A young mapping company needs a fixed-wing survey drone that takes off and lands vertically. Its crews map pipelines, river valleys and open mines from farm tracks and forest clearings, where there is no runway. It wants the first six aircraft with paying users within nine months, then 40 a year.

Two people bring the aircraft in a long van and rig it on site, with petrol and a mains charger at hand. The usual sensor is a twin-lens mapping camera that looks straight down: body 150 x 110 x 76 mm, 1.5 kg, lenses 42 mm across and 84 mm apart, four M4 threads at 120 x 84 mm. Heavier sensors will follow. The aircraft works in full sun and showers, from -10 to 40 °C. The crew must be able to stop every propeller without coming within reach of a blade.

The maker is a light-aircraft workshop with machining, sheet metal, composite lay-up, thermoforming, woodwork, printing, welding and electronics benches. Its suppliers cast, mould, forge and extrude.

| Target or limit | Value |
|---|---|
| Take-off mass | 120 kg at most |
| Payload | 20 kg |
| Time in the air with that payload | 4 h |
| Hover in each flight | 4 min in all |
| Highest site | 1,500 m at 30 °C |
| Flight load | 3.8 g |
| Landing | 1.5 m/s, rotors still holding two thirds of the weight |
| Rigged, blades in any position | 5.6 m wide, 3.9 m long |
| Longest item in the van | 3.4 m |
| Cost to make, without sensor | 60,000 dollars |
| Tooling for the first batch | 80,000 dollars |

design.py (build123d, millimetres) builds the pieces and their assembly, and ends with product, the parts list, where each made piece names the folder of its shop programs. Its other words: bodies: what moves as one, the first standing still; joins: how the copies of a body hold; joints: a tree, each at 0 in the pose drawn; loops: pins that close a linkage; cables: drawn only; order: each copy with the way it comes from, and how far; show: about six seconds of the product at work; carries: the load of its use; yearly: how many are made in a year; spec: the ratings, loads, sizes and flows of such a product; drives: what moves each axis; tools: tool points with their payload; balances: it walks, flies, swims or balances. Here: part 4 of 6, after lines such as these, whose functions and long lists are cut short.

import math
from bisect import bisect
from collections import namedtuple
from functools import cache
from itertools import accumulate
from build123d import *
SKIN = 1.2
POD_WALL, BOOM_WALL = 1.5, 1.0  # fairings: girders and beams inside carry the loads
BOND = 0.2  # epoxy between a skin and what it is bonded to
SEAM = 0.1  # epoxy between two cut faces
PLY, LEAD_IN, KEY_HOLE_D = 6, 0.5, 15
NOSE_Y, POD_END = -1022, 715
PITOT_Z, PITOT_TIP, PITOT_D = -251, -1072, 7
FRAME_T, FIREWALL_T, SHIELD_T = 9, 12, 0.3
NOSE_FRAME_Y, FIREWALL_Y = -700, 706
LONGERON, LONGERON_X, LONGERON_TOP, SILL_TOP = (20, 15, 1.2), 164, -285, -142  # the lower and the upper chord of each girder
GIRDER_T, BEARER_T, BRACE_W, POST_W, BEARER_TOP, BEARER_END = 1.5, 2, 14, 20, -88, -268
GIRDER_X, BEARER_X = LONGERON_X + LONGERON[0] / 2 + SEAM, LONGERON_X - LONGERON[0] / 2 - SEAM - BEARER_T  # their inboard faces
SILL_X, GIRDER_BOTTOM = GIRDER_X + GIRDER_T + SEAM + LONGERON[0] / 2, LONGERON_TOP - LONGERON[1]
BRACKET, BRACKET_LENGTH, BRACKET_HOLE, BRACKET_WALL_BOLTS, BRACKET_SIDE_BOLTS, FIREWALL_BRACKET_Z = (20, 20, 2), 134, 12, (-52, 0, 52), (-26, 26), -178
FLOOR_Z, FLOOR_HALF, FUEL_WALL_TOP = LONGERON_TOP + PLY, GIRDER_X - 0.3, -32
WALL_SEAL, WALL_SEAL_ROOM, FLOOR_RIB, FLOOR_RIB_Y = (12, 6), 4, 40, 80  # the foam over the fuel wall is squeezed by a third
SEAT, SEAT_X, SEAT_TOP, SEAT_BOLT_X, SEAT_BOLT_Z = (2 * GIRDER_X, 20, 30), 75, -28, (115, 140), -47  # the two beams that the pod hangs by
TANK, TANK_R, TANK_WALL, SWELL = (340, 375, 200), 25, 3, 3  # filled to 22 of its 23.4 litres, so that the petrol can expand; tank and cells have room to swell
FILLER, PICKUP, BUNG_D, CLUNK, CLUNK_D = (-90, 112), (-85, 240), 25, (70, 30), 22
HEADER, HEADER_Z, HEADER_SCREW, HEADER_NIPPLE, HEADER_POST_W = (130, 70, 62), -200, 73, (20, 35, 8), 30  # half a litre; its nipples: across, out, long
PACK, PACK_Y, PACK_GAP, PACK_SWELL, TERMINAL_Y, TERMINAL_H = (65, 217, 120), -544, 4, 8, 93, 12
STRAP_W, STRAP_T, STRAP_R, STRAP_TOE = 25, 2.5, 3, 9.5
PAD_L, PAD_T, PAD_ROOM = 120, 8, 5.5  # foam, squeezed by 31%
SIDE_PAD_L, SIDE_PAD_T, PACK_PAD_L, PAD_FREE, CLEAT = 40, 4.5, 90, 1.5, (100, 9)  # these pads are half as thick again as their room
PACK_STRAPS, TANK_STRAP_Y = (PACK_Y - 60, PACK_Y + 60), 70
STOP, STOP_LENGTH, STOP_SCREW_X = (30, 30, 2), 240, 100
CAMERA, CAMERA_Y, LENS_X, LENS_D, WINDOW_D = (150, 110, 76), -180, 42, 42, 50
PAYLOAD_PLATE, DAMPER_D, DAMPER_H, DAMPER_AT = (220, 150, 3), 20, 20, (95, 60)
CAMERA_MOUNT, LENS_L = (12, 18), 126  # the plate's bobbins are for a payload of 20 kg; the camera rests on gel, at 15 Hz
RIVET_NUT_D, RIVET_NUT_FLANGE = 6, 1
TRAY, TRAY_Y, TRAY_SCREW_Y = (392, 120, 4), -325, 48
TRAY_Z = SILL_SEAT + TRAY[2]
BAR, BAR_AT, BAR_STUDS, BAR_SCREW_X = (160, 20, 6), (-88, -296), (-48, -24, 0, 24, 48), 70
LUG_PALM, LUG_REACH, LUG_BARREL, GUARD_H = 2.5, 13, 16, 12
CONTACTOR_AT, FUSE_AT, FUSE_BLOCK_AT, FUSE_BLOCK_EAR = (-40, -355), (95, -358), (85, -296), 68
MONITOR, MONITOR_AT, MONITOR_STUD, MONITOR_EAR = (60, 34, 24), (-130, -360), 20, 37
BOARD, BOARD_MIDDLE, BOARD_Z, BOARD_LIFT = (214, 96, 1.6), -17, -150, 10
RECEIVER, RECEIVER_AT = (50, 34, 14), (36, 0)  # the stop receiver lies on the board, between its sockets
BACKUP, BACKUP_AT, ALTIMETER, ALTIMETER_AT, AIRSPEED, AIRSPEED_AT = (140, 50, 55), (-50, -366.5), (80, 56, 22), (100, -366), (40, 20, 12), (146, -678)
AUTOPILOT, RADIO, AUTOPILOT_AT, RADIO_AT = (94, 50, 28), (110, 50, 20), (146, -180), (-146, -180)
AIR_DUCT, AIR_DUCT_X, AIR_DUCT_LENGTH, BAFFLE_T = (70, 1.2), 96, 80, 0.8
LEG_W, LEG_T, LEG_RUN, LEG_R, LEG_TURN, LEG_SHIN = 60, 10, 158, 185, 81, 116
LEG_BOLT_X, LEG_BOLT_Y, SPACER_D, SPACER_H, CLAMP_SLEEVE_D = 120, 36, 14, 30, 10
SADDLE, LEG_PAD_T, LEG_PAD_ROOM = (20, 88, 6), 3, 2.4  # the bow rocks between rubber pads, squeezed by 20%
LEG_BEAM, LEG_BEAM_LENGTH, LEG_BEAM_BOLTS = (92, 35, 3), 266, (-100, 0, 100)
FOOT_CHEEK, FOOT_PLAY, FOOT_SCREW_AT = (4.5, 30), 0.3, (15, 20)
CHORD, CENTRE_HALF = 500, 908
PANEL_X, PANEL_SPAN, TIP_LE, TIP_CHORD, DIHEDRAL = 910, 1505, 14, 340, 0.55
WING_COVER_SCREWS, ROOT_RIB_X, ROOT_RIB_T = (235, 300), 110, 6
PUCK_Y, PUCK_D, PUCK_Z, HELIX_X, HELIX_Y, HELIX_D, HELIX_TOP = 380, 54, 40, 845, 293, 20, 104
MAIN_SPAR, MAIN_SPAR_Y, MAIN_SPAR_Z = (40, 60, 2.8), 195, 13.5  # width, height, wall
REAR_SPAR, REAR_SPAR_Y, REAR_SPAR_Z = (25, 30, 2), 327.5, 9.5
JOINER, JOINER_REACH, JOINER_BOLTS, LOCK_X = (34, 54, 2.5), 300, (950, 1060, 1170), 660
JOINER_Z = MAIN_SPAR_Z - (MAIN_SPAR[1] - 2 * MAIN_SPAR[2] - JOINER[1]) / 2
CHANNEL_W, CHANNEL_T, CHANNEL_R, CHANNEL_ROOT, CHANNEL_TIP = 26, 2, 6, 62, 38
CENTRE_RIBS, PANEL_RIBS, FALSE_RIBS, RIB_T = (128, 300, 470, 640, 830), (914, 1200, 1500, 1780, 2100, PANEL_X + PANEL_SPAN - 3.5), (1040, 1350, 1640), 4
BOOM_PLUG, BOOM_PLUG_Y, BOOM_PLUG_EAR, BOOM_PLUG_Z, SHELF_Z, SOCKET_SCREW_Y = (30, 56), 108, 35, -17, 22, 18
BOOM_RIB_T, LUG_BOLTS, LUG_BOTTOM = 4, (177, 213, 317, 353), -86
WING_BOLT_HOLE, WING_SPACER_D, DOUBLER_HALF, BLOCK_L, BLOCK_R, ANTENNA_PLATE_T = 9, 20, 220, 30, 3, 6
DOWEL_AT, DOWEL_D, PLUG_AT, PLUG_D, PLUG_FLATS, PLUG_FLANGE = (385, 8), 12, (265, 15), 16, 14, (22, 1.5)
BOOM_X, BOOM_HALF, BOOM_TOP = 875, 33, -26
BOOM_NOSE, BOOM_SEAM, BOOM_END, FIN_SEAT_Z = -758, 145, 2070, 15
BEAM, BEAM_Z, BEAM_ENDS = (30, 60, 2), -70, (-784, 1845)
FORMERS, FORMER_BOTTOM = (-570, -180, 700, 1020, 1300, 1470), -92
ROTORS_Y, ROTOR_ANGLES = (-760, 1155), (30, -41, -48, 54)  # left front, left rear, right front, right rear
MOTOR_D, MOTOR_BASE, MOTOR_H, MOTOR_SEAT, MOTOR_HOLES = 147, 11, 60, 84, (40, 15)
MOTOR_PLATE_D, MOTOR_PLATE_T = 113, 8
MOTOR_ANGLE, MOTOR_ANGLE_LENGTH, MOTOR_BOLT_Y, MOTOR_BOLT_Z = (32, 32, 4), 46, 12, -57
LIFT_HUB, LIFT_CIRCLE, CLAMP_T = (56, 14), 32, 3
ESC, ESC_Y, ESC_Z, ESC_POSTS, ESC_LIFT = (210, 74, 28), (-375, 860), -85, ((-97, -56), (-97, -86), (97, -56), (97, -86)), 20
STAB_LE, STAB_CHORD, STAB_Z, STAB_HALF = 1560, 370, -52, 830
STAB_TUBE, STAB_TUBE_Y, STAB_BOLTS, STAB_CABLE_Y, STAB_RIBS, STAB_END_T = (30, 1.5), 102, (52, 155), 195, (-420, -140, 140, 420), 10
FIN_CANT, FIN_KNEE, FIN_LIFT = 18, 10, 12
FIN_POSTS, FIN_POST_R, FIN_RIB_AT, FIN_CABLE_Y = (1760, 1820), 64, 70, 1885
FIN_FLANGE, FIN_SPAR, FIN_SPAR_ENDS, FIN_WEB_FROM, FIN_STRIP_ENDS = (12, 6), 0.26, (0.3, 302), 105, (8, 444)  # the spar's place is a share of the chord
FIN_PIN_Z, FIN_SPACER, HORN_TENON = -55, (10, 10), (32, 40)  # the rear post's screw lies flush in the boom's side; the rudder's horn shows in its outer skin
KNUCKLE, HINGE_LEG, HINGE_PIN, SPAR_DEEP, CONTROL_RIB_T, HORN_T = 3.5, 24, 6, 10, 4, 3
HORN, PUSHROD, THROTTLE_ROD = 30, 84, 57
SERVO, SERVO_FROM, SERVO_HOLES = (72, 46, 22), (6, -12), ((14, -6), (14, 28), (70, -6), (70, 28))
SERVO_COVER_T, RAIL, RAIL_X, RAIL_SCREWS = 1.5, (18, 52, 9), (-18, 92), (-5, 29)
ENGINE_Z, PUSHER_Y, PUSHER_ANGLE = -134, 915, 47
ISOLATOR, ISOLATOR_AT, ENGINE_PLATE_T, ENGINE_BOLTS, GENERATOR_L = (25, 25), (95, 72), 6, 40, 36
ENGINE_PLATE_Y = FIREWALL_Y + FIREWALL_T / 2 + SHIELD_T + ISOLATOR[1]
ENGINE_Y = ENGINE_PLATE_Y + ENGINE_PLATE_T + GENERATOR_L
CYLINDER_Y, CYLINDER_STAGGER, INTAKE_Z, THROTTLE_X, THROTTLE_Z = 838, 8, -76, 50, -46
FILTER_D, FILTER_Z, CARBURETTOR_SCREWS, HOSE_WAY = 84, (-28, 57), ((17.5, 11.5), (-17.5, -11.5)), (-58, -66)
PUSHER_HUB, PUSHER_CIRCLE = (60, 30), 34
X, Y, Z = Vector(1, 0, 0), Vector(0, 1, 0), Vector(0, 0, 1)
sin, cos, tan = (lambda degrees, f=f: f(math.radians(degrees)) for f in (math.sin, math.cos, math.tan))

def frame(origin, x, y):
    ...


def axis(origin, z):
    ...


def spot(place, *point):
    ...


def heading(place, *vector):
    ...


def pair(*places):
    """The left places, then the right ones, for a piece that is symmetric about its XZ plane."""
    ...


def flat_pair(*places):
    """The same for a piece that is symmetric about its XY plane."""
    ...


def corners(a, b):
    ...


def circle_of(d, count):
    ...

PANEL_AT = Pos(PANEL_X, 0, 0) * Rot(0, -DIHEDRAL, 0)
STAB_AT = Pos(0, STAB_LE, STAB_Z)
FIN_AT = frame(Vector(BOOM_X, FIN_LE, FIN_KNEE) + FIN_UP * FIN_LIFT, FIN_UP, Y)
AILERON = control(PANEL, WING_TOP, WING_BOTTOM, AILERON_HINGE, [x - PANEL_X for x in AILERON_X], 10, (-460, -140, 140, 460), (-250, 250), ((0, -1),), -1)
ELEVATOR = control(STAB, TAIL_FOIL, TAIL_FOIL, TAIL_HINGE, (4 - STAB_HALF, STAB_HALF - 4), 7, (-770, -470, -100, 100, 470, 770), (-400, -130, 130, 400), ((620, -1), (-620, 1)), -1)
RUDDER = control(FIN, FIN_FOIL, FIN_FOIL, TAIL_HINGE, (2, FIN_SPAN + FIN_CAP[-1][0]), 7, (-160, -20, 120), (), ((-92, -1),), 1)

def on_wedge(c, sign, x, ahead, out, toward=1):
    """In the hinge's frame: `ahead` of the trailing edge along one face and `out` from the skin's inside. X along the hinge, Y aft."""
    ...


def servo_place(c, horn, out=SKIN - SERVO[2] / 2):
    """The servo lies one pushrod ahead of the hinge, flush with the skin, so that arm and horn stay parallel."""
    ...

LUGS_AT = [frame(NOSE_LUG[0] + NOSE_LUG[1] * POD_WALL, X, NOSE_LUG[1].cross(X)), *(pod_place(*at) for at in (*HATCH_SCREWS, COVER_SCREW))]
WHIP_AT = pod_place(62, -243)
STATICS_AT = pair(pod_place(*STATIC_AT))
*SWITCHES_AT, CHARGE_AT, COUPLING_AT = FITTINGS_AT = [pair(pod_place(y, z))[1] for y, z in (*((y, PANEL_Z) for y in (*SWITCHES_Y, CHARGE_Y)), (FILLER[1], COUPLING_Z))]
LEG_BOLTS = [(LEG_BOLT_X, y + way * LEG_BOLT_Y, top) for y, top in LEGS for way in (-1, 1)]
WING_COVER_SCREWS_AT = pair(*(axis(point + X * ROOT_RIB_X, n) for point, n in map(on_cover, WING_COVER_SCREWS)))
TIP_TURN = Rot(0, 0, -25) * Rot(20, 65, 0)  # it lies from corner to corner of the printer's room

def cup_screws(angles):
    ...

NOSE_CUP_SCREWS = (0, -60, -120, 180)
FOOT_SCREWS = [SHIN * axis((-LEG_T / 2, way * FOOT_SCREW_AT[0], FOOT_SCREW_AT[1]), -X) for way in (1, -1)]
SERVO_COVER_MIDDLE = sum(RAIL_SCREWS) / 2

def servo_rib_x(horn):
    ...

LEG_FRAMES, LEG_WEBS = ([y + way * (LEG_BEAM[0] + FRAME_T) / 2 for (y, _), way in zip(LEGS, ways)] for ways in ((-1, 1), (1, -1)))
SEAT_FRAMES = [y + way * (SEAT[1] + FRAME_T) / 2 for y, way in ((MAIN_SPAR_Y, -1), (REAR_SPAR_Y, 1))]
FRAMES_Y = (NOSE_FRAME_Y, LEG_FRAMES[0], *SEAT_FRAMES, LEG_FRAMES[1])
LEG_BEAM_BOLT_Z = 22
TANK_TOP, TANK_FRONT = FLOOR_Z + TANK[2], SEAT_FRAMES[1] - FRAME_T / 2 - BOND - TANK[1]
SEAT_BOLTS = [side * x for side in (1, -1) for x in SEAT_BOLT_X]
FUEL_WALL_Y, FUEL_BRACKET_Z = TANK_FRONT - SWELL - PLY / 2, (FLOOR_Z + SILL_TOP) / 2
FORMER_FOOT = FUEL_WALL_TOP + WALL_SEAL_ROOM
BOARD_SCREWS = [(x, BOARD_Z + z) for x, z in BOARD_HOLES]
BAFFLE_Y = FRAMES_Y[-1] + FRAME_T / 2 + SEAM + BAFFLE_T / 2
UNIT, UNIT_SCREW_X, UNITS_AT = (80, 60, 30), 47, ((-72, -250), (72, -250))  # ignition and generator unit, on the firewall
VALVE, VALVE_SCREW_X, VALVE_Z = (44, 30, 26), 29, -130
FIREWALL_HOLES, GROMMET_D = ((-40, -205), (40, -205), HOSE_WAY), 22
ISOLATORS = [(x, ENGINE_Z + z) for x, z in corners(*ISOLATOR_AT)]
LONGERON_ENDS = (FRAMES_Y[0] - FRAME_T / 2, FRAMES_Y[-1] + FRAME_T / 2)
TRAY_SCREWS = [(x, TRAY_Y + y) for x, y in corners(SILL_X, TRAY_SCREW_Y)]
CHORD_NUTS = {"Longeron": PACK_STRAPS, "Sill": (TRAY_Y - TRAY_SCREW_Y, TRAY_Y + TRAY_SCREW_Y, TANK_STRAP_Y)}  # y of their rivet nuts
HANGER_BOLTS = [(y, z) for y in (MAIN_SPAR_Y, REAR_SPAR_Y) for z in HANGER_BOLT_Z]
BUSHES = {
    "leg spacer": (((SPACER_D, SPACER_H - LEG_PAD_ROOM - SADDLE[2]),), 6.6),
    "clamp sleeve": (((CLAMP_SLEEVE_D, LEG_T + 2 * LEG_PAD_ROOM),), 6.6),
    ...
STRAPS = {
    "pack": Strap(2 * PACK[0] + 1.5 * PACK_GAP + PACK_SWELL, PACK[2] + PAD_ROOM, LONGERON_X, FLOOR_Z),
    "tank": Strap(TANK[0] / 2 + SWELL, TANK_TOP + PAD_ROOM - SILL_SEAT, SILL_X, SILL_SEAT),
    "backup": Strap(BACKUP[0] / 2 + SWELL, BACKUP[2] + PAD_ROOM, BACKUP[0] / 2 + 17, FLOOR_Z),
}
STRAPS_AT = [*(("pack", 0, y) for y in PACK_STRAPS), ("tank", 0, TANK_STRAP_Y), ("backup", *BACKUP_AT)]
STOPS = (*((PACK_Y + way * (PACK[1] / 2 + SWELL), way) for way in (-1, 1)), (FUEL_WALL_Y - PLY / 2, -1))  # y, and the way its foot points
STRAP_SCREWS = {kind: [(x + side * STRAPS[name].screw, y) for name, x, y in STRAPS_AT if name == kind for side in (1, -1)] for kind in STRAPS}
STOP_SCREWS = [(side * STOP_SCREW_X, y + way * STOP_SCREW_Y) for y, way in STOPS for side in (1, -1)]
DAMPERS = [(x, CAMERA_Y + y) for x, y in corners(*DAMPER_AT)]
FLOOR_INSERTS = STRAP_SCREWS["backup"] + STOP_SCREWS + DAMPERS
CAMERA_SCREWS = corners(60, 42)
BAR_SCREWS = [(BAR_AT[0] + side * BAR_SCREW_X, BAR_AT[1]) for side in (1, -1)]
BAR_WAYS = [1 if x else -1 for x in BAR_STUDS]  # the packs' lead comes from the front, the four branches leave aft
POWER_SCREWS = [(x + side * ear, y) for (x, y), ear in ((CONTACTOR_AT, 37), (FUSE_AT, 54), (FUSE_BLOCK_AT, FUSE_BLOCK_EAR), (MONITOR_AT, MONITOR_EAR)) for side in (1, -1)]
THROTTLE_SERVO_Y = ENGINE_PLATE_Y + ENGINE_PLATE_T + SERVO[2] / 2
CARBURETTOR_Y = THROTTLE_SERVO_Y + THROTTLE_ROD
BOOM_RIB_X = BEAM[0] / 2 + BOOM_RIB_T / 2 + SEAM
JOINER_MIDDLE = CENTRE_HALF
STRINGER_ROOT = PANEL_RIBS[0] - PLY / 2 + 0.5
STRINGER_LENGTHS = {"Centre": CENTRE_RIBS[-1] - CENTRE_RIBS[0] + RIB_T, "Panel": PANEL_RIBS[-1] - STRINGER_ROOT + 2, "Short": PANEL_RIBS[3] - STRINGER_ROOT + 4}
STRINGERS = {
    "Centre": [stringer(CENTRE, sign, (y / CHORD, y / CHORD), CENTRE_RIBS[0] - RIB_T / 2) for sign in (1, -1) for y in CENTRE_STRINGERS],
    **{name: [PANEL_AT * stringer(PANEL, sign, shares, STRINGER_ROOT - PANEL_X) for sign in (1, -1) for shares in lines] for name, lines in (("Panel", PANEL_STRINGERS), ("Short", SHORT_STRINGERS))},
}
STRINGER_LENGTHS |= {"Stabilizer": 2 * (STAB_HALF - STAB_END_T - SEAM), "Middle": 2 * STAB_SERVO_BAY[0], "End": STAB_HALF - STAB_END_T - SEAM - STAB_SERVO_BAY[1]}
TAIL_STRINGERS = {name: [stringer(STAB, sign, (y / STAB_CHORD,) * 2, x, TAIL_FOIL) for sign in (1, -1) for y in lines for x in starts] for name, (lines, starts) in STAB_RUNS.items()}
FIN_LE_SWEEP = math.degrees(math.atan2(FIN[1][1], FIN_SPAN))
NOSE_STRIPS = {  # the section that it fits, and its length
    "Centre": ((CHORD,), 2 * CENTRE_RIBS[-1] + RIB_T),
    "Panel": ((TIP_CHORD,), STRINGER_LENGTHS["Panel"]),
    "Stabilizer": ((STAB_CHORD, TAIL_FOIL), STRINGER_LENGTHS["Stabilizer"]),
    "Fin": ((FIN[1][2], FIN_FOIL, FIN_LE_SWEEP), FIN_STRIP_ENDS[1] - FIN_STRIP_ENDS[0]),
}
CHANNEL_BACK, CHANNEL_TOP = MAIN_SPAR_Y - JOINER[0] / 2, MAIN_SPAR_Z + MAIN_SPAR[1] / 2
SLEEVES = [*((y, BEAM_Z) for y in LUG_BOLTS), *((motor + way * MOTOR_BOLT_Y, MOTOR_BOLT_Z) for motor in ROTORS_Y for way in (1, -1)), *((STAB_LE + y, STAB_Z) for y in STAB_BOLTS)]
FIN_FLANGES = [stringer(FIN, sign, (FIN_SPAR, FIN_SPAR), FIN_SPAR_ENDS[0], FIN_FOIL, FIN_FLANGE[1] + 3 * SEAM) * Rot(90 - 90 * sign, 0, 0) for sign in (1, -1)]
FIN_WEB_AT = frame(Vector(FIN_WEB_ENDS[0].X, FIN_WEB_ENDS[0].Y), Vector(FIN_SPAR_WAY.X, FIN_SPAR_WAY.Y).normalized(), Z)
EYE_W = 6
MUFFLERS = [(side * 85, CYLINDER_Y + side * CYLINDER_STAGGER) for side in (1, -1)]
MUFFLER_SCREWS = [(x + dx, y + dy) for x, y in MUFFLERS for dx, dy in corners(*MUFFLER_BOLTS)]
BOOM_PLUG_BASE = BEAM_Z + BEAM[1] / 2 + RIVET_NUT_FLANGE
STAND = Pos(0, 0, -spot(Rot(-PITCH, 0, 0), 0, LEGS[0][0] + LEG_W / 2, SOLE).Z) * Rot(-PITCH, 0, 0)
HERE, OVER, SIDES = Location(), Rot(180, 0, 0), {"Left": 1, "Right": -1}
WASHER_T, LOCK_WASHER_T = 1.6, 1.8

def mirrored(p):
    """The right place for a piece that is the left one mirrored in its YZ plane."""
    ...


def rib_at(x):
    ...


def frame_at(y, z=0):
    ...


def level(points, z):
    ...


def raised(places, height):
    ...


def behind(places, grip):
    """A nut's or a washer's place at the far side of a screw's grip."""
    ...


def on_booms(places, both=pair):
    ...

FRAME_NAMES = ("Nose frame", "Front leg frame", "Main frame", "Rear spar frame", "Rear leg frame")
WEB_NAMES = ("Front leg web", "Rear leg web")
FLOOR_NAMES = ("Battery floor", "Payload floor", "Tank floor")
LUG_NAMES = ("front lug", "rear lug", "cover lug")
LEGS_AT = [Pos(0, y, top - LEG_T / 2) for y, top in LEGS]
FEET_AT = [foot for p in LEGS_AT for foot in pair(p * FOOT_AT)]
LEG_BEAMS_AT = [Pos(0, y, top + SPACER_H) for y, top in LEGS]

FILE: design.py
LEG_BEAM_WASHERS = [p * axis((x, way * (LEG_BEAM[0] / 2 + FRAME_T), LEG_BEAM_BOLT_Z), Y * way) for p in LEG_BEAMS_AT for way in (-1, 1) for x in LEG_BEAM_BOLTS]
SPACERS_AT = pair(*(Pos(*bolt) for bolt in LEG_BOLTS))
CLAMPS_AT = [p * Pos(side * LEG_BOLT_X, 0, 0) * turn for p in LEGS_AT for turn in (HERE, OVER) for side in (1, -1)]  # for each bow the upper ones, then the lower
BRACKETS_AT = [frame(Vector(side * x, y, z), Z * side, -X * side) for x, y, z in ((BEARER_X, FIREWALL_Y - FIREWALL_T / 2, FIREWALL_BRACKET_Z), (GIRDER_X, FUEL_WALL_Y - PLY / 2, FUEL_BRACKET_Z)) for side in (1, -1)]
WALL_BOLTS = [p * axis((x, BRACKET_HOLE, BRACKET[2]), Z) for p in BRACKETS_AT for x in BRACKET_WALL_BOLTS]
SIDE_BOLTS = [p * axis((x, BRACKET[2], BRACKET_HOLE), Y) for p in BRACKETS_AT for x in BRACKET_SIDE_BOLTS]
SEATS_AT = [Pos(side * SEAT_X, y, SEAT_TOP) for y in (MAIN_SPAR_Y, REAR_SPAR_Y) for side in (1, -1)]
SEAT_WASHERS = [axis((x, y + way * FRAME_T / 2, SEAT_BOLT_Z), Y * way) for y, way in zip(SEAT_FRAMES, (-1, 1)) for x in SEAT_BOLTS]
HANGER_WASHERS = pair(*(axis((GIRDER_X + GIRDER_T, y, z), X) for y, z in HANGER_BOLTS))
PADS_X = {"pack": (-69, 69), "tank": (-78, 78), "backup": (0,)}
HATCH_SCREWS_AT = [LUGS_AT[0], *(p for place in LUGS_AT[1:] for p in pair(place))]
PACKS_X = [(k - 1.5) * (PACK[0] + PACK_GAP) for k in range(4)]
PAYLOAD_Z = FLOOR_Z + DAMPER_H + PAYLOAD_PLATE[2]
CAMERA_MOUNTS = level([(x, CAMERA_Y + y) for x, y in CAMERA_SCREWS], PAYLOAD_Z)
BAR_TOP, FUEL_WALL_FACE = TRAY_Z + BAR[2], frame_at(FUEL_WALL_Y - PLY / 2)
BOARD_SPACERS = [FUEL_WALL_FACE * Pos(x, z, 0) for x, z in BOARD_SCREWS]
BOARD_AT = FUEL_WALL_FACE * Pos(0, BOARD_Z, BOARD_LIFT)
VALVE_AT = frame_at(FIREWALL_Y - FIREWALL_T / 2, VALVE_Z)
HEADER_AT = frame(Vector(0, FRAMES_Y[-1] - FRAME_T / 2, HEADER_Z), Z, -X)
HEADER_SCREWS = [HEADER_AT * Pos(way * HEADER_SCREW, 0, 3) for way in (1, -1)]
CLUNK_AT = Pos(*CLUNK, FLOOR_Z + TANK_WALL + CLUNK_D / 2)
CABLE_LUGS = [Pos(BAR_AT[0] + x, BAR_AT[1], BAR_TOP) * Rot(0, 0, 90 - 90 * way) for x, way in zip(BAR_STUDS, BAR_WAYS)]
UNITS = [frame(Vector(x, FIREWALL_Y - FIREWALL_T / 2, z), X, Z) for x, z in UNITS_AT]
ISOLATORS_AT = [axis((x, ENGINE_PLATE_Y - ISOLATOR[1], z), Y) for x, z in ISOLATORS]
CARBURETTOR_AT = Pos(0, CARBURETTOR_Y, INTAKE_Z)
PUSHER_AT = frame(Vector(0, PUSHER_Y, ENGINE_Z), Vector(-sin(PUSHER_ANGLE), 0, cos(PUSHER_ANGLE)), Vector(cos(PUSHER_ANGLE), 0, sin(PUSHER_ANGLE)))

AT = {
    **{name: [HERE] for name in ("Left pod shell", "Right pod shell", "Nose hatch", "Rear cover")},
    "Nose lug": LUGS_AT[:1],
    **{f"{side} {name}": [p] for name, place in zip(LUG_NAMES, LUGS_AT[1:]) for side, p in zip(SIDES, pair(place))},
    "Left hatch seal": [HERE],
    "Right hatch seal": [HERE],
    "Left air scoop": [HERE],
    "Right air scoop": [HERE],
    "Lug insert": raised(HATCH_SCREWS_AT, -POD_WALL - 2 * BOND),
    "Hatch screw": HATCH_SCREWS_AT,
    **{name: [frame_at(y)] for name, y in zip(FRAME_NAMES, FRAMES_Y)},
    "Firewall": [frame_at(FIREWALL_Y)],
    "Heat shield": [frame_at(FIREWALL_Y + (FIREWALL_T + SHIELD_T) / 2)],
    **{name: [frame(Vector(side * x, LONGERON_ENDS[0], top - LONGERON[1] / 2), Y, -X) for side in (1, -1)] for name, x, top in (("Longeron", LONGERON_X, LONGERON_TOP), ("Sill", SILL_X, SILL_TOP))},
    "Chord nut": [Pos(side * x, y, top) for name, x, top in (("Longeron", LONGERON_X, LONGERON_TOP), ("Sill", SILL_X, SILL_TOP)) for side in (1, -1) for y in CHORD_NUTS[name]],
    "Girder web": flat_pair(rib_at(GIRDER_X + GIRDER_T / 2)),
    "Engine bearer": flat_pair(rib_at(BEARER_X + BEARER_T / 2)),
    "Fuel frame": [frame_at(FUEL_WALL_Y)],
    "Fuel wall": [frame_at(FUEL_WALL_Y)],
    "Hatch former": [frame_at(FUEL_WALL_Y)],
    "Wall seal": [Pos(0, FUEL_WALL_Y, FORMER_FOOT - WALL_SEAL[1] / 2)],
    "Wall bracket": BRACKETS_AT,
    "Firewall screw": behind(WALL_BOLTS[:6], BRACKET[2] + FIREWALL_T + SHIELD_T),
    "Fuel wall screw": behind(WALL_BOLTS[6:], BRACKET[2] + PLY),
    "Wall nut": WALL_BOLTS,
    "Bracket screw": behind(SIDE_BOLTS[:4], BRACKET[2] + BEARER_T) + SIDE_BOLTS[4:],
    "Bracket nut": SIDE_BOLTS[:4] + behind(SIDE_BOLTS[4:], BRACKET[2] + GIRDER_T),
    "Air baffle": [frame_at(BAFFLE_Y)],
    "Air duct": [axis((side * AIR_DUCT_X, FIREWALL_Y - FIREWALL_T / 2, ENGINE_Z), Y) for side in (1, -1)],
    "Leg beam": LEG_BEAMS_AT,
    **{name: [frame_at(y)] for name, y in zip(WEB_NAMES, LEG_WEBS)},
    "Leg beam washer": LEG_BEAM_WASHERS,
    "Leg beam screw": raised(LEG_BEAM_WASHERS, WASHER_T),
    "Leg beam nut": behind(LEG_BEAM_WASHERS, LEG_BEAM[2] + FRAME_T),
    "Leg clinch nut": raised(SPACERS_AT, SPACER_H + LEG_BEAM[2]),
    "Leg spacer": raised(SPACERS_AT, LEG_PAD_ROOM + SADDLE[2]),
    "Leg saddle": raised(CLAMPS_AT, LEG_T / 2 + LEG_PAD_ROOM + SADDLE[2] / 2),
    "Leg pad": raised(CLAMPS_AT, LEG_T / 2 + LEG_PAD_ROOM - LEG_PAD_T / 2),
    "Clamp sleeve": raised(SPACERS_AT, -LEG_T - LEG_PAD_ROOM),
    "Leg bow": LEGS_AT,
    "Leg screw": behind(SPACERS_AT, LEG_T + LEG_PAD_ROOM + SADDLE[2]),
    "Foot pad": FEET_AT,
    "Foot screw": raised([foot * screw for foot in FEET_AT for screw in FOOT_SCREWS], FOOT_CHEEK[0]),
    "Wing beam": [Pos(0, y, SEAT_TOP - SEAT[2] / 2) for y in (MAIN_SPAR_Y, REAR_SPAR_Y)],
    "Seat washer": SEAT_WASHERS,
    "Seat screw": raised(SEAT_WASHERS, WASHER_T),
    "Hanger washer": HANGER_WASHERS,
    "Hanger screw": raised(HANGER_WASHERS, WASHER_T),
    **{name: [Pos(0, 0, FLOOR_Z - PLY / 2)] for name in FLOOR_NAMES},
    "Floor insert": level(FLOOR_INSERTS, FLOOR_Z),
    "Floor rib": [frame_at(PACK_Y + way * FLOOR_RIB_Y, LONGERON_TOP - SEAM) for way in (-1, 1)],
    "Lift pack": level([(x, PACK_Y) for x in PACKS_X], FLOOR_Z),
    **{f"{kind.title()} strap": level([(x, y) for name, x, y in STRAPS_AT if name == kind], STRAPS[kind].z) for kind in STRAPS},
    "Strap pad": [Pos(x + dx, y, STRAPS[name].z + STRAPS[name].height - PAD_T / 2) for name, x, y in STRAPS_AT for dx in PADS_X[name]],
    **{pad: [frame(Vector(x + side * (STRAPS[name].half - thick / 2), y, STRAPS[name].z + STRAPS[name].height / 2 - 3), Z, Y) for name, x, y in straps for side in (1, -1)] for pad, thick, straps in (("Pack pad", PACK_SWELL * PAD_FREE, STRAPS_AT[:2]), ("Side pad", SIDE_PAD_T, STRAPS_AT[2:]))},
    "Pack spacer": [frame(Vector(x + (PACK[0] + PACK_GAP * PAD_FREE) / 2, y, FLOOR_Z + PACK[2] / 2), Z, Y) for x in PACKS_X[:3] for y in PACK_STRAPS],
    "Stop pad": [*(frame_at(y - way * SIDE_PAD_T / 2, FLOOR_Z + STOP[1] - STRAP_W / 2) for y, way in STOPS[:2]), frame_at(FUEL_WALL_Y + (PLY + SIDE_PAD_T) / 2, FLOOR_Z + 50)],
    "Backup cleat": level([(BACKUP_AT[0], BACKUP_AT[1] + way * ((BACKUP[1] + CLEAT[1]) / 2 + 0.4)) for way in (1, -1)], FLOOR_Z + PLY / 2),
    "Pack screw": level(STRAP_SCREWS["pack"], FLOOR_Z + STRAP_T),
    "Strap screw": [p for name in ("tank", "backup") for p in level(STRAP_SCREWS[name], STRAPS[name].z + STRAP_T)],
    "End stop": [Pos(0, y, FLOOR_Z) * Rot(0, 0, 90 - 90 * way) for y, way in STOPS],
    "Stop screw": level(STOP_SCREWS, FLOOR_Z + STOP[2]),
    "Fuel tank": [Pos(0, TANK_FRONT + TANK[1] / 2, FLOOR_Z + TANK[2] / 2)],
    "Filler cap": level([FILLER], TANK_TOP),
    "Fuel pickup": level([PICKUP], TANK_TOP),
    "Clunk": [CLUNK_AT],
    "Header tank": [HEADER_AT],
    "Header screw": HEADER_SCREWS,
    "Header nut": behind(HEADER_SCREWS, 3 + FRAME_T),
    "Damper": level(DAMPERS, FLOOR_Z),
    "Damper nut": level(DAMPERS, PAYLOAD_Z),
    "Payload plate": [Pos(0, CAMERA_Y, PAYLOAD_Z - PAYLOAD_PLATE[2] / 2)],
    "Camera": [Pos(0, CAMERA_Y, PAYLOAD_Z + CAMERA_MOUNT[1])],
    "Camera mount": CAMERA_MOUNTS,
    "Camera nut": behind(CAMERA_MOUNTS, PAYLOAD_PLATE[2]),
    "Tray": [Pos(0, 0, TRAY_Z - TRAY[2] / 2)],
    "Tray screw": level(TRAY_SCREWS, TRAY_Z),
    "Bus bar": level([BAR_AT], BAR_TOP - BAR[2] / 2),
    "Cable lug": CABLE_LUGS,
    "Lug screw": raised(CABLE_LUGS, LUG_PALM),
    "Contactor": level([CONTACTOR_AT], TRAY_Z),
    "Main fuse": level([FUSE_AT], TRAY_Z),
    "Fuse block": level([FUSE_BLOCK_AT], TRAY_Z),
    "Battery monitor": level([MONITOR_AT], TRAY_Z),
    "Power screw": level(POWER_SCREWS, TRAY_Z + 3),
    "Guard post": level(BAR_SCREWS, BAR_TOP),
    "Bar guard": level([BAR_AT], BAR_TOP + GUARD_H + TRAY[2] / 2),
    "Guard screw": level(BAR_SCREWS, BAR_TOP + GUARD_H + TRAY[2]),
    "Power nut": behind(level([*BAR_SCREWS, *POWER_SCREWS], TRAY_Z), TRAY[2]),
    "Board spacer": BOARD_SPACERS,
    "Spacer screw": behind(BOARD_SPACERS, PLY),
    "Supply board": [BOARD_AT],
    "Stop receiver": [BOARD_AT * Pos(*RECEIVER_AT, BOARD[2])],
    "Board screw": raised(BOARD_SPACERS, BOARD_LIFT + BOARD[2]),
    "Autopilot": [Pos(*AUTOPILOT_AT, FLOOR_Z) * Rot(0, 0, 90)],
    "Radio": [Pos(*RADIO_AT, FLOOR_Z) * Rot(0, 0, 90)],
    "Backup battery": level([BACKUP_AT], FLOOR_Z),
    "Radar altimeter": level([ALTIMETER_AT], FLOOR_Z),
    "Airspeed sensor": level([AIRSPEED_AT], FLOOR_Z),
    "Pitot bush": [axis((0, NOSE_Y - SEAM - BUSHES["pitot bush"][0][0][1], PITOT_Z), Y)],
    "Pitot probe": [axis((0, NOSE_Y + 30, PITOT_Z), -Y)],
    "Static port": STATICS_AT,
    "Whip antenna": [WHIP_AT],
    "Whip nut": behind([WHIP_AT], POD_WALL + 0.05),
    "Master switch": SWITCHES_AT[:1],
    "Arming switch": SWITCHES_AT[1:],
    "Charge socket": [CHARGE_AT],
    "Fuel coupling": [COUPLING_AT],
    "Switch nut": behind(FITTINGS_AT, POD_WALL + 0.05),
    "Fuel valve": [VALVE_AT],
    "Generator unit": UNITS[:1],
    "Ignition unit": UNITS[1:],
    "Unit screw": [p * Pos(way * x, 0, 3) for p, x in zip((*UNITS, VALVE_AT), (UNIT_SCREW_X, UNIT_SCREW_X, VALVE_SCREW_X)) for way in (1, -1)],
    "Grommet": [*(axis((x, ENGINE_PLATE_Y - ISOLATOR[1], z), Y) for x, z in FIREWALL_HOLES), axis((HOSE_WAY[0], ENGINE_PLATE_Y + ENGINE_PLATE_T, HOSE_WAY[1]), Y)],
    "Isolator": ISOLATORS_AT,
    "Isolator washer": behind(ISOLATORS_AT, SHIELD_T + FIREWALL_T),
    "Firewall nut": behind(ISOLATORS_AT, SHIELD_T + FIREWALL_T + WASHER_T),
    "Engine nut": raised(ISOLATORS_AT, ISOLATOR[1] + ENGINE_PLATE_T),
    "Engine plate": [frame_at(ENGINE_PLATE_Y + ENGINE_PLATE_T / 2, ENGINE_Z)],
    "Generator": [frame_at(ENGINE_Y, ENGINE_Z)],
    "Engine": [Pos(0, ENGINE_Y, ENGINE_Z)],
    "Crank hub": [PUSHER_AT],
    "Engine screw": [axis((x, ENGINE_PLATE_Y, ENGINE_Z + z), -Y) for x, z in corners(ENGINE_BOLTS, ENGINE_BOLTS)],
    "Muffler": level(MUFFLERS, ENGINE_Z - 48),
    "Muffler screw": behind(level(MUFFLER_SCREWS, ENGINE_Z - 48), 5),
    "Carburettor": [CARBURETTOR_AT],
    "Carburettor screw": [CARBURETTOR_AT * Pos(x, y, 5) for x, y in CARBURETTOR_SCREWS],
    "Air filter": [Pos(0, CARBURETTOR_Y, FILTER_Z[0])],
    "Filter element": [Pos(0, CARBURETTOR_Y, FILTER_Z[0])],
    "Pusher propeller": behind([PUSHER_AT], -PUSHER_HUB[1]),
    "Starter cone": raised([PUSHER_AT], PUSHER_HUB[1]),
    "Pusher screw": [PUSHER_AT * Pos(x, y, PUSHER_HUB[1] + CLAMP_T) for x, y in circle_of(PUSHER_CIRCLE, 6)],
}

# ---------------------------------------------------------------- wing

WING_WASHERS = [Pos(side * SEAT_X, y, z + size[1] / 2) for size, y, z in ((MAIN_SPAR, MAIN_SPAR_Y, MAIN_SPAR_Z), (REAR_SPAR, REAR_SPAR_Y, REAR_SPAR_Z)) for side in (1, -1)]
JOINER_SCREWS = pair(*(axis((x, CHANNEL_BACK + JOINER[2], JOINER_Z), Y) for x in JOINER_BOLTS))
TIP_AT = PANEL_AT * Pos(PANEL_SPAN + SEAM, TIP_LE, 0) * TIP_TURN.inverse()
REAR_SPAR_TOP, PLUG_X = REAR_SPAR_Z + REAR_SPAR[1] / 2, PANEL_X - 0.5

AT |= {
    **{name: [HERE] for name in ("Upper centre skin", "Lower centre skin", "Wing cover", "Left panel spar", "Right panel spar")},
    "Main spar": [Pos(0, MAIN_SPAR_Y, MAIN_SPAR_Z)],
    "Rear spar": [Pos(0, REAR_SPAR_Y, REAR_SPAR_Z)],
    "Doubler": [Pos(0, MAIN_SPAR_Y, JOINER_Z + SEAM)],
    "Main block": [Pos(side * SEAT_X, MAIN_SPAR_Y, JOINER_Z + SEAM) for side in (1, -1)],
    "Rear block": [Pos(side * SEAT_X, REAR_SPAR_Y, REAR_SPAR_Z) for side in (1, -1)],
    "Main spacer": SEATS_AT[:2],
    "Rear spacer": SEATS_AT[2:],
    "Wing washer": WING_WASHERS,
    "Main wing bolt": raised(WING_WASHERS[:2], WASHER_T),
    "Rear wing bolt": raised(WING_WASHERS[2:], WASHER_T),
    "Root rib": flat_pair(rib_at(ROOT_RIB_X)),
    "Wing cover screw": WING_COVER_SCREWS_AT,
    "Centre rib": flat_pair(*map(rib_at, CENTRE_RIBS)),
    "Inner boom rib": flat_pair(rib_at(BOOM_X - BOOM_RIB_X)),
    "Outer boom rib": flat_pair(rib_at(BOOM_X + BOOM_RIB_X)),
    "Boom clinch nut": on_booms(axis((-BOOM_RIB_X - BOOM_RIB_T / 2, y, BEAM_Z), -X) for y in LUG_BOLTS),
    "Boom screw": on_booms(axis((BOOM_RIB_X + BOOM_RIB_T / 2, y, BEAM_Z), X) for y in LUG_BOLTS),
    "End rib": flat_pair(rib_at(CENTRE_HALF - PLY / 2)),
    "Wing socket": pair(frame(Vector(PLUG_X, *PLUG_AT), Y, -Z)),
    "Panel plug": pair(frame(Vector(PLUG_X, *PLUG_AT), Y, Z)),
    "Socket shelf": on_booms([Pos(0, BOOM_PLUG_Y, SHELF_Z + PLY / 2)]),
    "Boom socket": on_booms([Pos(0, BOOM_PLUG_Y, BOOM_PLUG_Z)]),
    "Socket screw": on_booms(Pos(0, BOOM_PLUG_Y + way * SOCKET_SCREW_Y, SHELF_Z + PLY) for way in (1, -1)),
    **{f"{name} stringer": pair(*places) for name, places in STRINGERS.items()},
    "Centre nose strip": [Pos(-NOSE_STRIPS["Centre"][1] / 2, 0, 0)],
    "Panel nose strip": flat_pair(PANEL_AT * Rot(0, 0, math.degrees(math.atan2(TIP_LE, PANEL_SPAN))) * Pos(STRINGER_ROOT - PANEL_X, 0, 0)),
    "Joiner nose": flat_pair(Pos(JOINER_MIDDLE - JOINER_REACH, MAIN_SPAR_Y, JOINER_Z)),
    "Antenna plate": [Pos(side * HELIX_X, REAR_SPAR_Y, REAR_SPAR_TOP + ANTENNA_PLATE_T / 2) for side in (1, -1)],
    "Helix antenna": pair(Pos(HELIX_X, HELIX_Y, REAR_SPAR_TOP + ANTENNA_PLATE_T)),
    "Puck wedge": [Pos(0, PUCK_Y, PUCK_Z)],
    "Satellite puck": [Pos(0, PUCK_Y, PUCK_Z)],
    "Joiner": flat_pair(Pos(JOINER_MIDDLE, MAIN_SPAR_Y, JOINER_Z)),
    "Joiner screw": JOINER_SCREWS,
    "Joiner nut": behind(JOINER_SCREWS, JOINER[2] + CHANNEL_T),
    "Joiner clinch nut": pair(Pos(LOCK_X, MAIN_SPAR_Y, JOINER_Z - JOINER[1] / 2 + JOINER[2])),
    "Lock screw": pair(axis((LOCK_X, MAIN_SPAR_Y, MAIN_SPAR_Z - MAIN_SPAR[1] / 2), -Z)),
    "Dowel": pair(axis((PANEL_RIBS[0] + PLY / 2, *DOWEL_AT), -X)),
    **{f"Panel rib {letter}": flat_pair(rib_at(x)) for letter, x in zip("ABCDEF", PANEL_RIBS)},
    **{f"False rib {letter}": flat_pair(rib_at(x)) for letter, x in zip("ABC", FALSE_RIBS)},
    **{f"{side} {face} panel skin": [p] for face in ("upper", "lower") for side, p in zip(SIDES, (PANEL_AT, mirrored(PANEL_AT)))},
    "Left wing tip": [TIP_AT],
    "Right wing tip": [mirrored(TIP_AT)],
}

# ---------------------------------------------------------------- booms and tail

ROTORS = ("left front rotor", "left rear rotor", "right front rotor", "right rear rotor")
ROTOR_HANDS = (-1, 1, 1, -1)
MOTORS_AT = [Pos(side * BOOM_X, y, BOOM_TOP) for side in (1, -1) for y in ROTORS_Y]
BELLS_AT = [p * Rot(0, 0, angle) for p, angle in zip(MOTORS_AT, ROTOR_ANGLES)]
ANGLE_SCREWS = on_booms(axis((BEAM[0] / 2 + MOTOR_ANGLE[2], y, z), X) for y, z in SLEEVES[4:8])
ESC_POSTS_AT = on_booms(axis((-BEAM[0] / 2 - RIVET_NUT_FLANGE, esc + y, z), -X) for esc in ESC_Y for y, z in ESC_POSTS)
ESC_X = BOOM_X - BEAM[0] / 2 - RIVET_NUT_FLANGE - ESC_LIFT
FINS_AT = flat_pair(FIN_AT)
FIN_SPACERS = on_booms([axis((BEAM[0] / 2, FIN_POSTS[1], FIN_PIN_Z), X)])
PLUG_SCREWS = on_booms(Pos(0, BOOM_PLUG_Y + way * BOOM_PLUG_EAR, BOOM_PLUG_BASE) for way in (1, -1))
TAIL_PLUG_AT = Vector(STAB_HALF + PLUG_FLANGE[1], STAB_LE + STAB_CABLE_Y, STAB_Z)

AT |= {
    **{f"{side} boom beam": [Pos(way * BOOM_X, 0, BEAM_Z)] for side, way in SIDES.items()},
    **{f"{side} {name}": [Pos(way * BOOM_X, 0, 0)] for side, way in SIDES.items() for name in ("front inner shell", "front outer shell", "rear inner shell", "rear outer shell", "stabilizer fairing")},
    "Boom sleeve": on_booms(axis((BEAM[0] / 2, y, z), -X) for y, z in SLEEVES[:8]),
    "Stabilizer sleeve": on_booms(axis((STAB_HALF - BOOM_X, y, z), X) for y, z in SLEEVES[8:]),
    "Boom former": on_booms(map(frame_at, FORMERS), flat_pair),
    "Boom plug": on_booms([Pos(0, BOOM_PLUG_Y, BOOM_PLUG_BASE)]),
    "Plug nut": raised(PLUG_SCREWS, -RIVET_NUT_FLANGE),
    "Plug screw": raised(PLUG_SCREWS, 3),
    "Fin pin": on_booms([axis((BEAM[0] / 2, FIN_POSTS[0], FIN_PIN_Z), -X)]),
    "Fin spacer": FIN_SPACERS,
    "Fin screw": raised(FIN_SPACERS, FIN_SPACER[1]),
    "Fin nut": behind(FIN_SPACERS, BEAM[0]),
    "Tail socket": pair(frame(TAIL_PLUG_AT, Y, -Z)),
    "Tail plug": pair(frame(TAIL_PLUG_AT, Y, Z)),
    "Motor angle": [p * frame(Vector(way * BEAM[0] / 2, 0, -MOTOR_PLATE_T), Y * way, X * way) for p in MOTORS_AT for way in (1, -1)],
    "Angle screw": ANGLE_SCREWS,
    "Angle nut": behind(ANGLE_SCREWS, BEAM[0] + 2 * MOTOR_ANGLE[2]),
    "Motor plate": MOTORS_AT,
    "Motor stator": MOTORS_AT,
    "Motor bell": BELLS_AT,
    "Motor screw": behind([p * Pos(x, y, 0) for p in MOTORS_AT for x, y in corners(*MOTOR_HOLES)], MOTOR_PLATE_T + MOTOR_ANGLE[2]),

    **{f"{name} propeller": raised([p for p, h in zip(BELLS_AT, ROTOR_HANDS) if h == hand], MOTOR_SEAT) for name, hand in (("Anticlockwise", 1), ("Clockwise", -1))},
    "Propeller plate": raised(BELLS_AT, MOTOR_SEAT + LIFT_HUB[1] + CLAMP_T / 2),
    "Propeller screw": [p * Pos(x, y, MOTOR_SEAT + LIFT_HUB[1] + CLAMP_T) for p in BELLS_AT for x, y in circle_of(LIFT_CIRCLE, 4)],
    "Nose cup": [Pos(side * BOOM_X, ROTORS_Y[0], 0) for side in (1, -1)],
    "Motor cheek": on_booms(Pos(0, ROTORS_Y[1], 0) * Rot(0, 0, turn) for turn in (0, 180)),
    "Fairing screw": on_booms(Pos(0, y, 0) * p for y, angles in zip(ROTORS_Y, (NOSE_CUP_SCREWS, range(0, 360, 60))) for p in cup_screws(angles)),
    "Rivet nut": raised(ESC_POSTS_AT, -RIVET_NUT_FLANGE),
    "Controller post": ESC_POSTS_AT,
    "Motor controller": [frame(Vector(side * ESC_X, y, ESC_Z), -Y * side, Z) for side in (1, -1) for y in ESC_Y],
    "Controller screw": raised(ESC_POSTS_AT, ESC_LIFT + 4),
    "Fin seat": [Pos(side * BOOM_X, 0, FIN_SEAT_Z - PLY / 2) for side in (1, -1)],
    "Fin post": on_booms(Pos(0, y, FIN_KNEE) for y in FIN_POSTS),
    "Fin root rib": flat_pair(FIN_AT * rib_at(PLY / 2)),
    "Fin rib": flat_pair(FIN_AT * rib_at(FIN_RIB_AT)),
    "Fin flange": flat_pair(*(FIN_AT * p for p in FIN_FLANGES)),
    "Fin web": pair(FIN_AT * FIN_WEB_AT),
    "Fin nose strip": flat_pair(FIN_AT * Rot(0, 0, FIN_LE_SWEEP) * Pos(FIN_STRIP_ENDS[0], 0, 0)),
    **{f"{side} {face} fin skin": [p] for face in ("inner", "outer") for side, p in zip(SIDES, FINS_AT)},
    "Fin cap": FINS_AT,
    "Upper stabilizer skin": [STAB_AT],
    "Lower stabilizer skin": [STAB_AT],
    "Stabilizer tube": [STAB_AT * Pos(0, STAB_TUBE_Y, 0)],
    "Stabilizer rib": [STAB_AT * rib_at(x) for x in STAB_RIBS],
    **{f"{name} stringer": [STAB_AT * p for p in places] for name, places in TAIL_STRINGERS.items()},
    "Stabilizer nose strip": [STAB_AT * Pos(-STRINGER_LENGTHS["Stabilizer"] / 2, 0, 0)],
    "Stabilizer end rib": flat_pair(STAB_AT * rib_at(STAB_HALF - STAB_END_T / 2)),
    "Stabilizer screw": on_booms(axis((BEAM[0] / 2, y, z), X) for y, z in SLEEVES[8:]),
}

# ---------------------------------------------------------------- control surfaces and their linkages

# Each surface: its kind, its panel's hinge frame, its swing each way, and its servos
Surface = namedtuple("Surface", "kind control hinge swing servos")
AILERON_HINGES, RUDDER_HINGES = flat_pair(PANEL_AT * AILERON.hinge), flat_pair(FIN_AT * RUDDER.hinge)
SURFACES = {
    "left aileron": Surface("Aileron", AILERON, AILERON_HINGES[0], 20, (1,)),
    "right aileron": Surface("Aileron", AILERON, AILERON_HINGES[1], 20, (2,)),
    "elevator": Surface("Elevator", ELEVATOR, STAB_AT * ELEVATOR.hinge, 25, (3, 4)),
    "left rudder": Surface("Rudder", RUDDER, RUDDER_HINGES[0], 25, (5,)),
    "right rudder": Surface("Rudder", RUDDER, RUDDER_HINGES[1], 25, (6,)),
}
THROTTLE_SWING = 37.5

# arm, horn: on their axes, X toward the servo's case, Y along the lever. out: the normal of the face that the servo is screwed to.
Linkage = namedtuple("Linkage", "servo arm horn out")
LINKAGES, PARTS_OF, HINGES_OF = [], {}, {}


def lay(name, places):
    """Adds copies to a piece's list and gives their names."""
    first = len(AT.setdefault(name, [])) + 1
    AT[name] += places
    return [f"{name}-{k}" for k in range(first, first + len(places))]


for joint, (kind, c, hinge, _, _) in SURFACES.items():
    face = -c.face if joint.startswith("right") else c.face
    c = c._replace(face=face)
    end = c.length / 2 - (CONTROL_RIB_T / 2 + BOND) / cos(c.skew)
    knuckles = [hinge * Pos(x, 0, 0) for x in c.hinges]
    PARTS_OF[joint] = {
        "nose": lay(f"{kind} nose", [hinge]),
        "ribs": lay(f"{kind} rib", [hinge * Pos(x, 0, 0) * Rot(0, 0, -c.skew) * rib_at(0) for x in (-end, *c.ribs, end)]),
        "horns": lay(f"{kind} horn", [hinge * frame(Vector(x, 0, 0), Y, Z * face) for x, _ in c.horns]),
        "skin": lay(f"{kind} skin", [hinge * on_wedge(c, -face, 0, 0, SKIN / 2)]),
        "horn skin": lay(f"{kind} horn skin", [hinge * on_wedge(c, face, 0, 0, SKIN / 2)]),
        "tongues": lay("Hinge tongue", knuckles),
    }
    HINGES_OF[joint] = {"spar": lay(f"{kind} hinge spar", [hinge]), "forks": lay("Hinge fork", knuckles)}
    HINGES_OF[joint]["ribs"] = lay(f"{kind} servo rib", [hinge * frame(Vector(servo_rib_x(horn), 0, 0), Y, Z * face) for horn in c.horns])
    for horn in c.horns:
        servo, lever = hinge * servo_place(c, horn), heading(hinge, Z) * face
        toward = heading(servo, X)
        out = (hinge * servo_place(c, horn, SKIN)).position - servo.position
        LINKAGES.append(Linkage(servo, frame(servo.position, toward, lever), frame(spot(hinge, horn[0], 0, 0), toward, lever), out.normalized()))

THROTTLE_SERVO = frame(Vector(THROTTLE_X, THROTTLE_SERVO_Y, THROTTLE_Z), -X, -Z)
LINKAGES.append(Linkage(THROTTLE_SERVO, THROTTLE_SERVO, Pos(0, THROTTLE_ROD, 0) * THROTTLE_SERVO, -Y))


def off_servo(k, x, y, height):
    """Above the face that the servo is screwed to."""
    return axis(spot(k.servo, x, y, 0) + k.out * (SERVO[2] / 2 + height), k.out)


def flat_on(k, x, y, height):
    return Pos(k.out * (SERVO[2] / 2 + height)) * k.servo * Pos(x, y, 0)


def rod_at(k):
    eye = spot(k.arm, -(HORN_T + EYE_W) / 2 - 0.1, HORN, 0)
    return frame(eye, heading(k.arm, X), (k.horn.position - k.arm.position).normalized())


AT |= {
    "Servo": [k.servo for k in LINKAGES],
    "Servo arm": [k.arm for k in LINKAGES],
    "Throttle lever": [LINKAGES[-1].horn],
    "Pushrod": [rod_at(k) for k in LINKAGES[:-1]],
    "Throttle rod": [rod_at(LINKAGES[-1])],
    "Pivot screw": [p * axis((-HORN_T / 2, HORN, 0), -X) for k in LINKAGES for p in (k.arm, k.horn)],
    "Servo cover": [flat_on(k, 0, 0, SERVO_COVER_T / 2) for k in LINKAGES[:-1]],
    "Servo screw": [off_servo(k, x, y, SERVO_COVER_T) for k in LINKAGES[:-1] for x, y in SERVO_HOLES],
    "Throttle servo screw": [off_servo(LINKAGES[-1], x, y, ENGINE_PLATE_T) for x, y in SERVO_HOLES],
    "Servo rail": [flat_on(k, x, SERVO_COVER_MIDDLE, -SKIN - SEAM - RAIL[2] / 2) for k in LINKAGES[:-1] for x in RAIL_X],
    "Rail screw": [off_servo(k, x, y, SERVO_COVER_T) for k in LINKAGES[:-1] for x in RAIL_X for y in RAIL_SCREWS],
}

# Screws that turn, shake or come out for transport lie on wedge-lock washers; the others have nylon-insert nuts or threadlocker.
LOCKED = {"Small lock washer": ("Propeller screw", "Pusher screw", "Muffler screw"), "Lock washer": ("Motor screw", "Engine screw", "Boom screw", "Stabilizer screw", "Lock screw")}
WASHER_OF = {}
for washer, screws in LOCKED.items():
    for screw in screws:
        WASHER_OF |= {f"{screw}-{k}": copy for k, copy in enumerate(lay(washer, AT[screw]), 1)}
        AT[screw] = raised(AT[screw], LOCK_WASHER_T)


# ================================================================ copies, joins and bodies


def at(*point):
    return [round(v, 3) for v in spot(STAND, *point)]


def aim(vector):
    return [round(v, 6) for v in heading(STAND, vector)]


def pick(name, *numbers):
    """The copies with these numbers, or all of them."""
    return [f"{name}-{k}" for k in numbers or range(1, len(AT[name]) + 1)]


def share(name, k, parts):
    """The k-th (from 1) of so many equal shares of a piece's copies."""
    count = len(AT[name]) // parts
    return pick(name)[(k - 1) * count : k * count]


def on(side, *names):
    return [copy for name in names for copy in (share(name, 1 if side == "Left" else 2, 2) if name in AT else pick(f"{side} {name}"))]


def every(*names):
    return [copy for name in names for copy in pick(name)]


def where(copy):
    name, number = copy.rsplit("-", 1)
    return AT[name][int(number) - 1]


def washers(screws):
    return [WASHER_OF[screw] for screw in screws]


def glued(these, those):
    """Each of these to each of those."""
    return [[a, b, "glue"] for a in these for b in those]


def one_to_one(these, those, how="glue"):
    """The copies are dealt out evenly over those that hold them."""
    return [[a, those[k * len(those) // len(these)], how] for k, a in enumerate(these)]


POD_SHELLS, PANEL_RIB_NAMES = every("Left pod shell", "Right pod shell"), [*(f"Panel rib {letter}" for letter in "ABCDEF"), *(f"False rib {letter}" for letter in "ABC")]
CENTRE_RIB_NAMES = ("Root rib", "Centre rib", "Inner boom rib", "Outer boom rib", "End rib")
INSERT_FLOORS = ["Battery floor-1" if y < FRAMES_Y[1] else "Payload floor-1" for _, y in FLOOR_INSERTS]
STRAP_COPIES = every("Pack strap", "Tank strap", "Backup strap")
PAD_STRAPS = [strap for strap, (name, _, _) in zip(STRAP_COPIES, STRAPS_AT) for _ in PADS_X[name]]
HATCH_LUGS = every("Nose lug", *(f"{side} {name}" for name in LUG_NAMES for side in SIDES))
NUT_CHORDS = [chord for name, nuts in CHORD_NUTS.items() for chord in pick(name) for _ in nuts]
SERVO_RIBS = [rib for joint in SURFACES for rib in HINGES_OF[joint]["ribs"]]


def faces(side, name):
    """A side's upper and lower stringers."""
    copies = on(side, name)
    return copies[: len(copies) // 2], copies[len(copies) // 2 :]


JOINS = [
    *glued(every(*FRAME_NAMES, *WEB_NAMES, *FLOOR_NAMES, "Fuel frame"), pick("Longeron")),
    *glued(every(*FRAME_NAMES), every("Sill", "Girder web")),
    *(join for chord in ("Longeron", "Sill") for join in one_to_one(pick("Girder web"), pick(chord))),
    *one_to_one(pick("Engine bearer"), pick("Longeron")),
    *glued(pick("Engine bearer"), every(*FRAME_NAMES[3:])),
    *([nut, chord, "crimp"] for nut, chord in zip(pick("Chord nut"), NUT_CHORDS)),
    *glued(pick("Air baffle"), pick("Rear leg frame")),
    *glued(pick("Air duct"), pick("Firewall")),
    *glued(every("Nose hatch", "Wall seal"), pick("Hatch former")),
    *glued(pick("Floor rib"), pick("Battery floor")),
    *one_to_one(every("Left hatch seal", "Right hatch seal"), POD_SHELLS),
    *one_to_one(pick("Leg pad"), pick("Leg saddle")),
    *one_to_one(pick("Leg pad"), pick("Leg bow")),
    *one_to_one(pick("Wing beam"), every("Main frame", "Rear spar frame")),
    *glued(POD_SHELLS[:1], POD_SHELLS[1:]),
    *glued(every(*FRAME_NAMES, *WEB_NAMES, "Fuel frame", "Firewall", "Nose lug", "Pitot bush", "Air baffle"), POD_SHELLS),
    *(join for side in SIDES for join in glued(on(side, *LUG_NAMES, "air scoop", "Static port"), on(side, "pod shell"))),
    *one_to_one(pick("Lug insert"), HATCH_LUGS, "press"),
    *one_to_one(pick("Floor insert"), INSERT_FLOORS, "press"),
    *one_to_one(pick("Leg clinch nut"), [f"Leg beam-{1 if p.position.Y < 0 else 2}" for p in SPACERS_AT], "press"),
    *one_to_one(pick("Strap pad"), PAD_STRAPS),
    *one_to_one(every("Pack pad", "Side pad"), STRAP_COPIES),
    *one_to_one(pick("Pack spacer"), pick("Lift pack", 1, 2, 3)),
    *one_to_one(pick("Stop pad"), pick("End stop", 1, 2) + pick("Fuel wall")),
    *glued(pick("Backup cleat"), pick("Battery floor")),
    *one_to_one(every("Filler cap", "Fuel pickup"), pick("Fuel tank"), "press"),
    *glued(every("Autopilot", "Radio"), pick("Payload floor")),
    *glued(pick("Stop receiver"), pick("Supply board")),
    *glued(every("Radar altimeter", "Airspeed sensor"), pick("Battery floor")),
    *one_to_one(pick("Grommet"), every(*["Firewall"] * 3, "Engine plate"), "press"),
    *glued(pick("Pitot probe"), pick("Pitot bush")),
    *one_to_one(pick("Air filter"), pick("Carburettor"), "clamp"),
    *glued(every(*CENTRE_RIB_NAMES), every("Main spar", "Rear spar")),
    *glued(every("Centre rib", "End rib"), pick("Upper centre skin")),
    *glued(every("Root rib", "Centre rib"), pick("Lower centre skin")),
    *glued(pick("Main block"), pick("Doubler")),
    *glued(every("Main spacer", "Doubler"), pick("Main spar")),
    *glued(every("Rear spacer", "Rear block", "Antenna plate"), pick("Rear spar")),
    *one_to_one(every("Upper centre skin", "Upper stabilizer skin"), every("Lower centre skin", "Lower stabilizer skin")),
    *glued(pick("Puck wedge"), every("Upper centre skin", "Satellite puck")),
    *one_to_one(pick("Rivet nut"), every("Left boom beam", "Right boom beam"), "crimp"),
    *one_to_one(pick("Plug nut"), every("Left boom beam", "Right boom beam"), "crimp"),
    *one_to_one(pick("Tail socket"), pick("Stabilizer end rib")),
    *one_to_one(pick("Joiner nose"), pick("Joiner")),
    *glued(pick("Centre nose strip"), every("Centre rib", "Upper centre skin", "Lower centre skin")),
    *one_to_one(SERVO_RIBS, pick("Servo rail")[::2]),
    *one_to_one(pick("Boom clinch nut"), pick("Inner boom rib"), "press"),
    *one_to_one(pick("Joiner clinch nut"), pick("Joiner"), "press"),
    *one_to_one(pick("Wing socket"), pick("End rib")),
    *glued(every("Stabilizer rib", "Stabilizer end rib"), every("Stabilizer tube", "Upper stabilizer skin", "Lower stabilizer skin")),
    *glued(every("Elevator hinge spar", "Stabilizer nose strip"), every("Upper stabilizer skin", "Lower stabilizer skin")),
    *glued(every("Stabilizer stringer", "Middle stringer", "Stabilizer nose strip"), pick("Stabilizer rib")),
    *(join for name in TAIL_STRINGERS for join in one_to_one(pick(f"{name} stringer"), every("Upper stabilizer skin", "Lower stabilizer skin"))),
    *one_to_one(pick("Servo rail"), every("Left lower panel skin", "Right lower panel skin", *["Lower stabilizer skin"] * 2, "Left inner fin skin", "Right inner fin skin")),
]
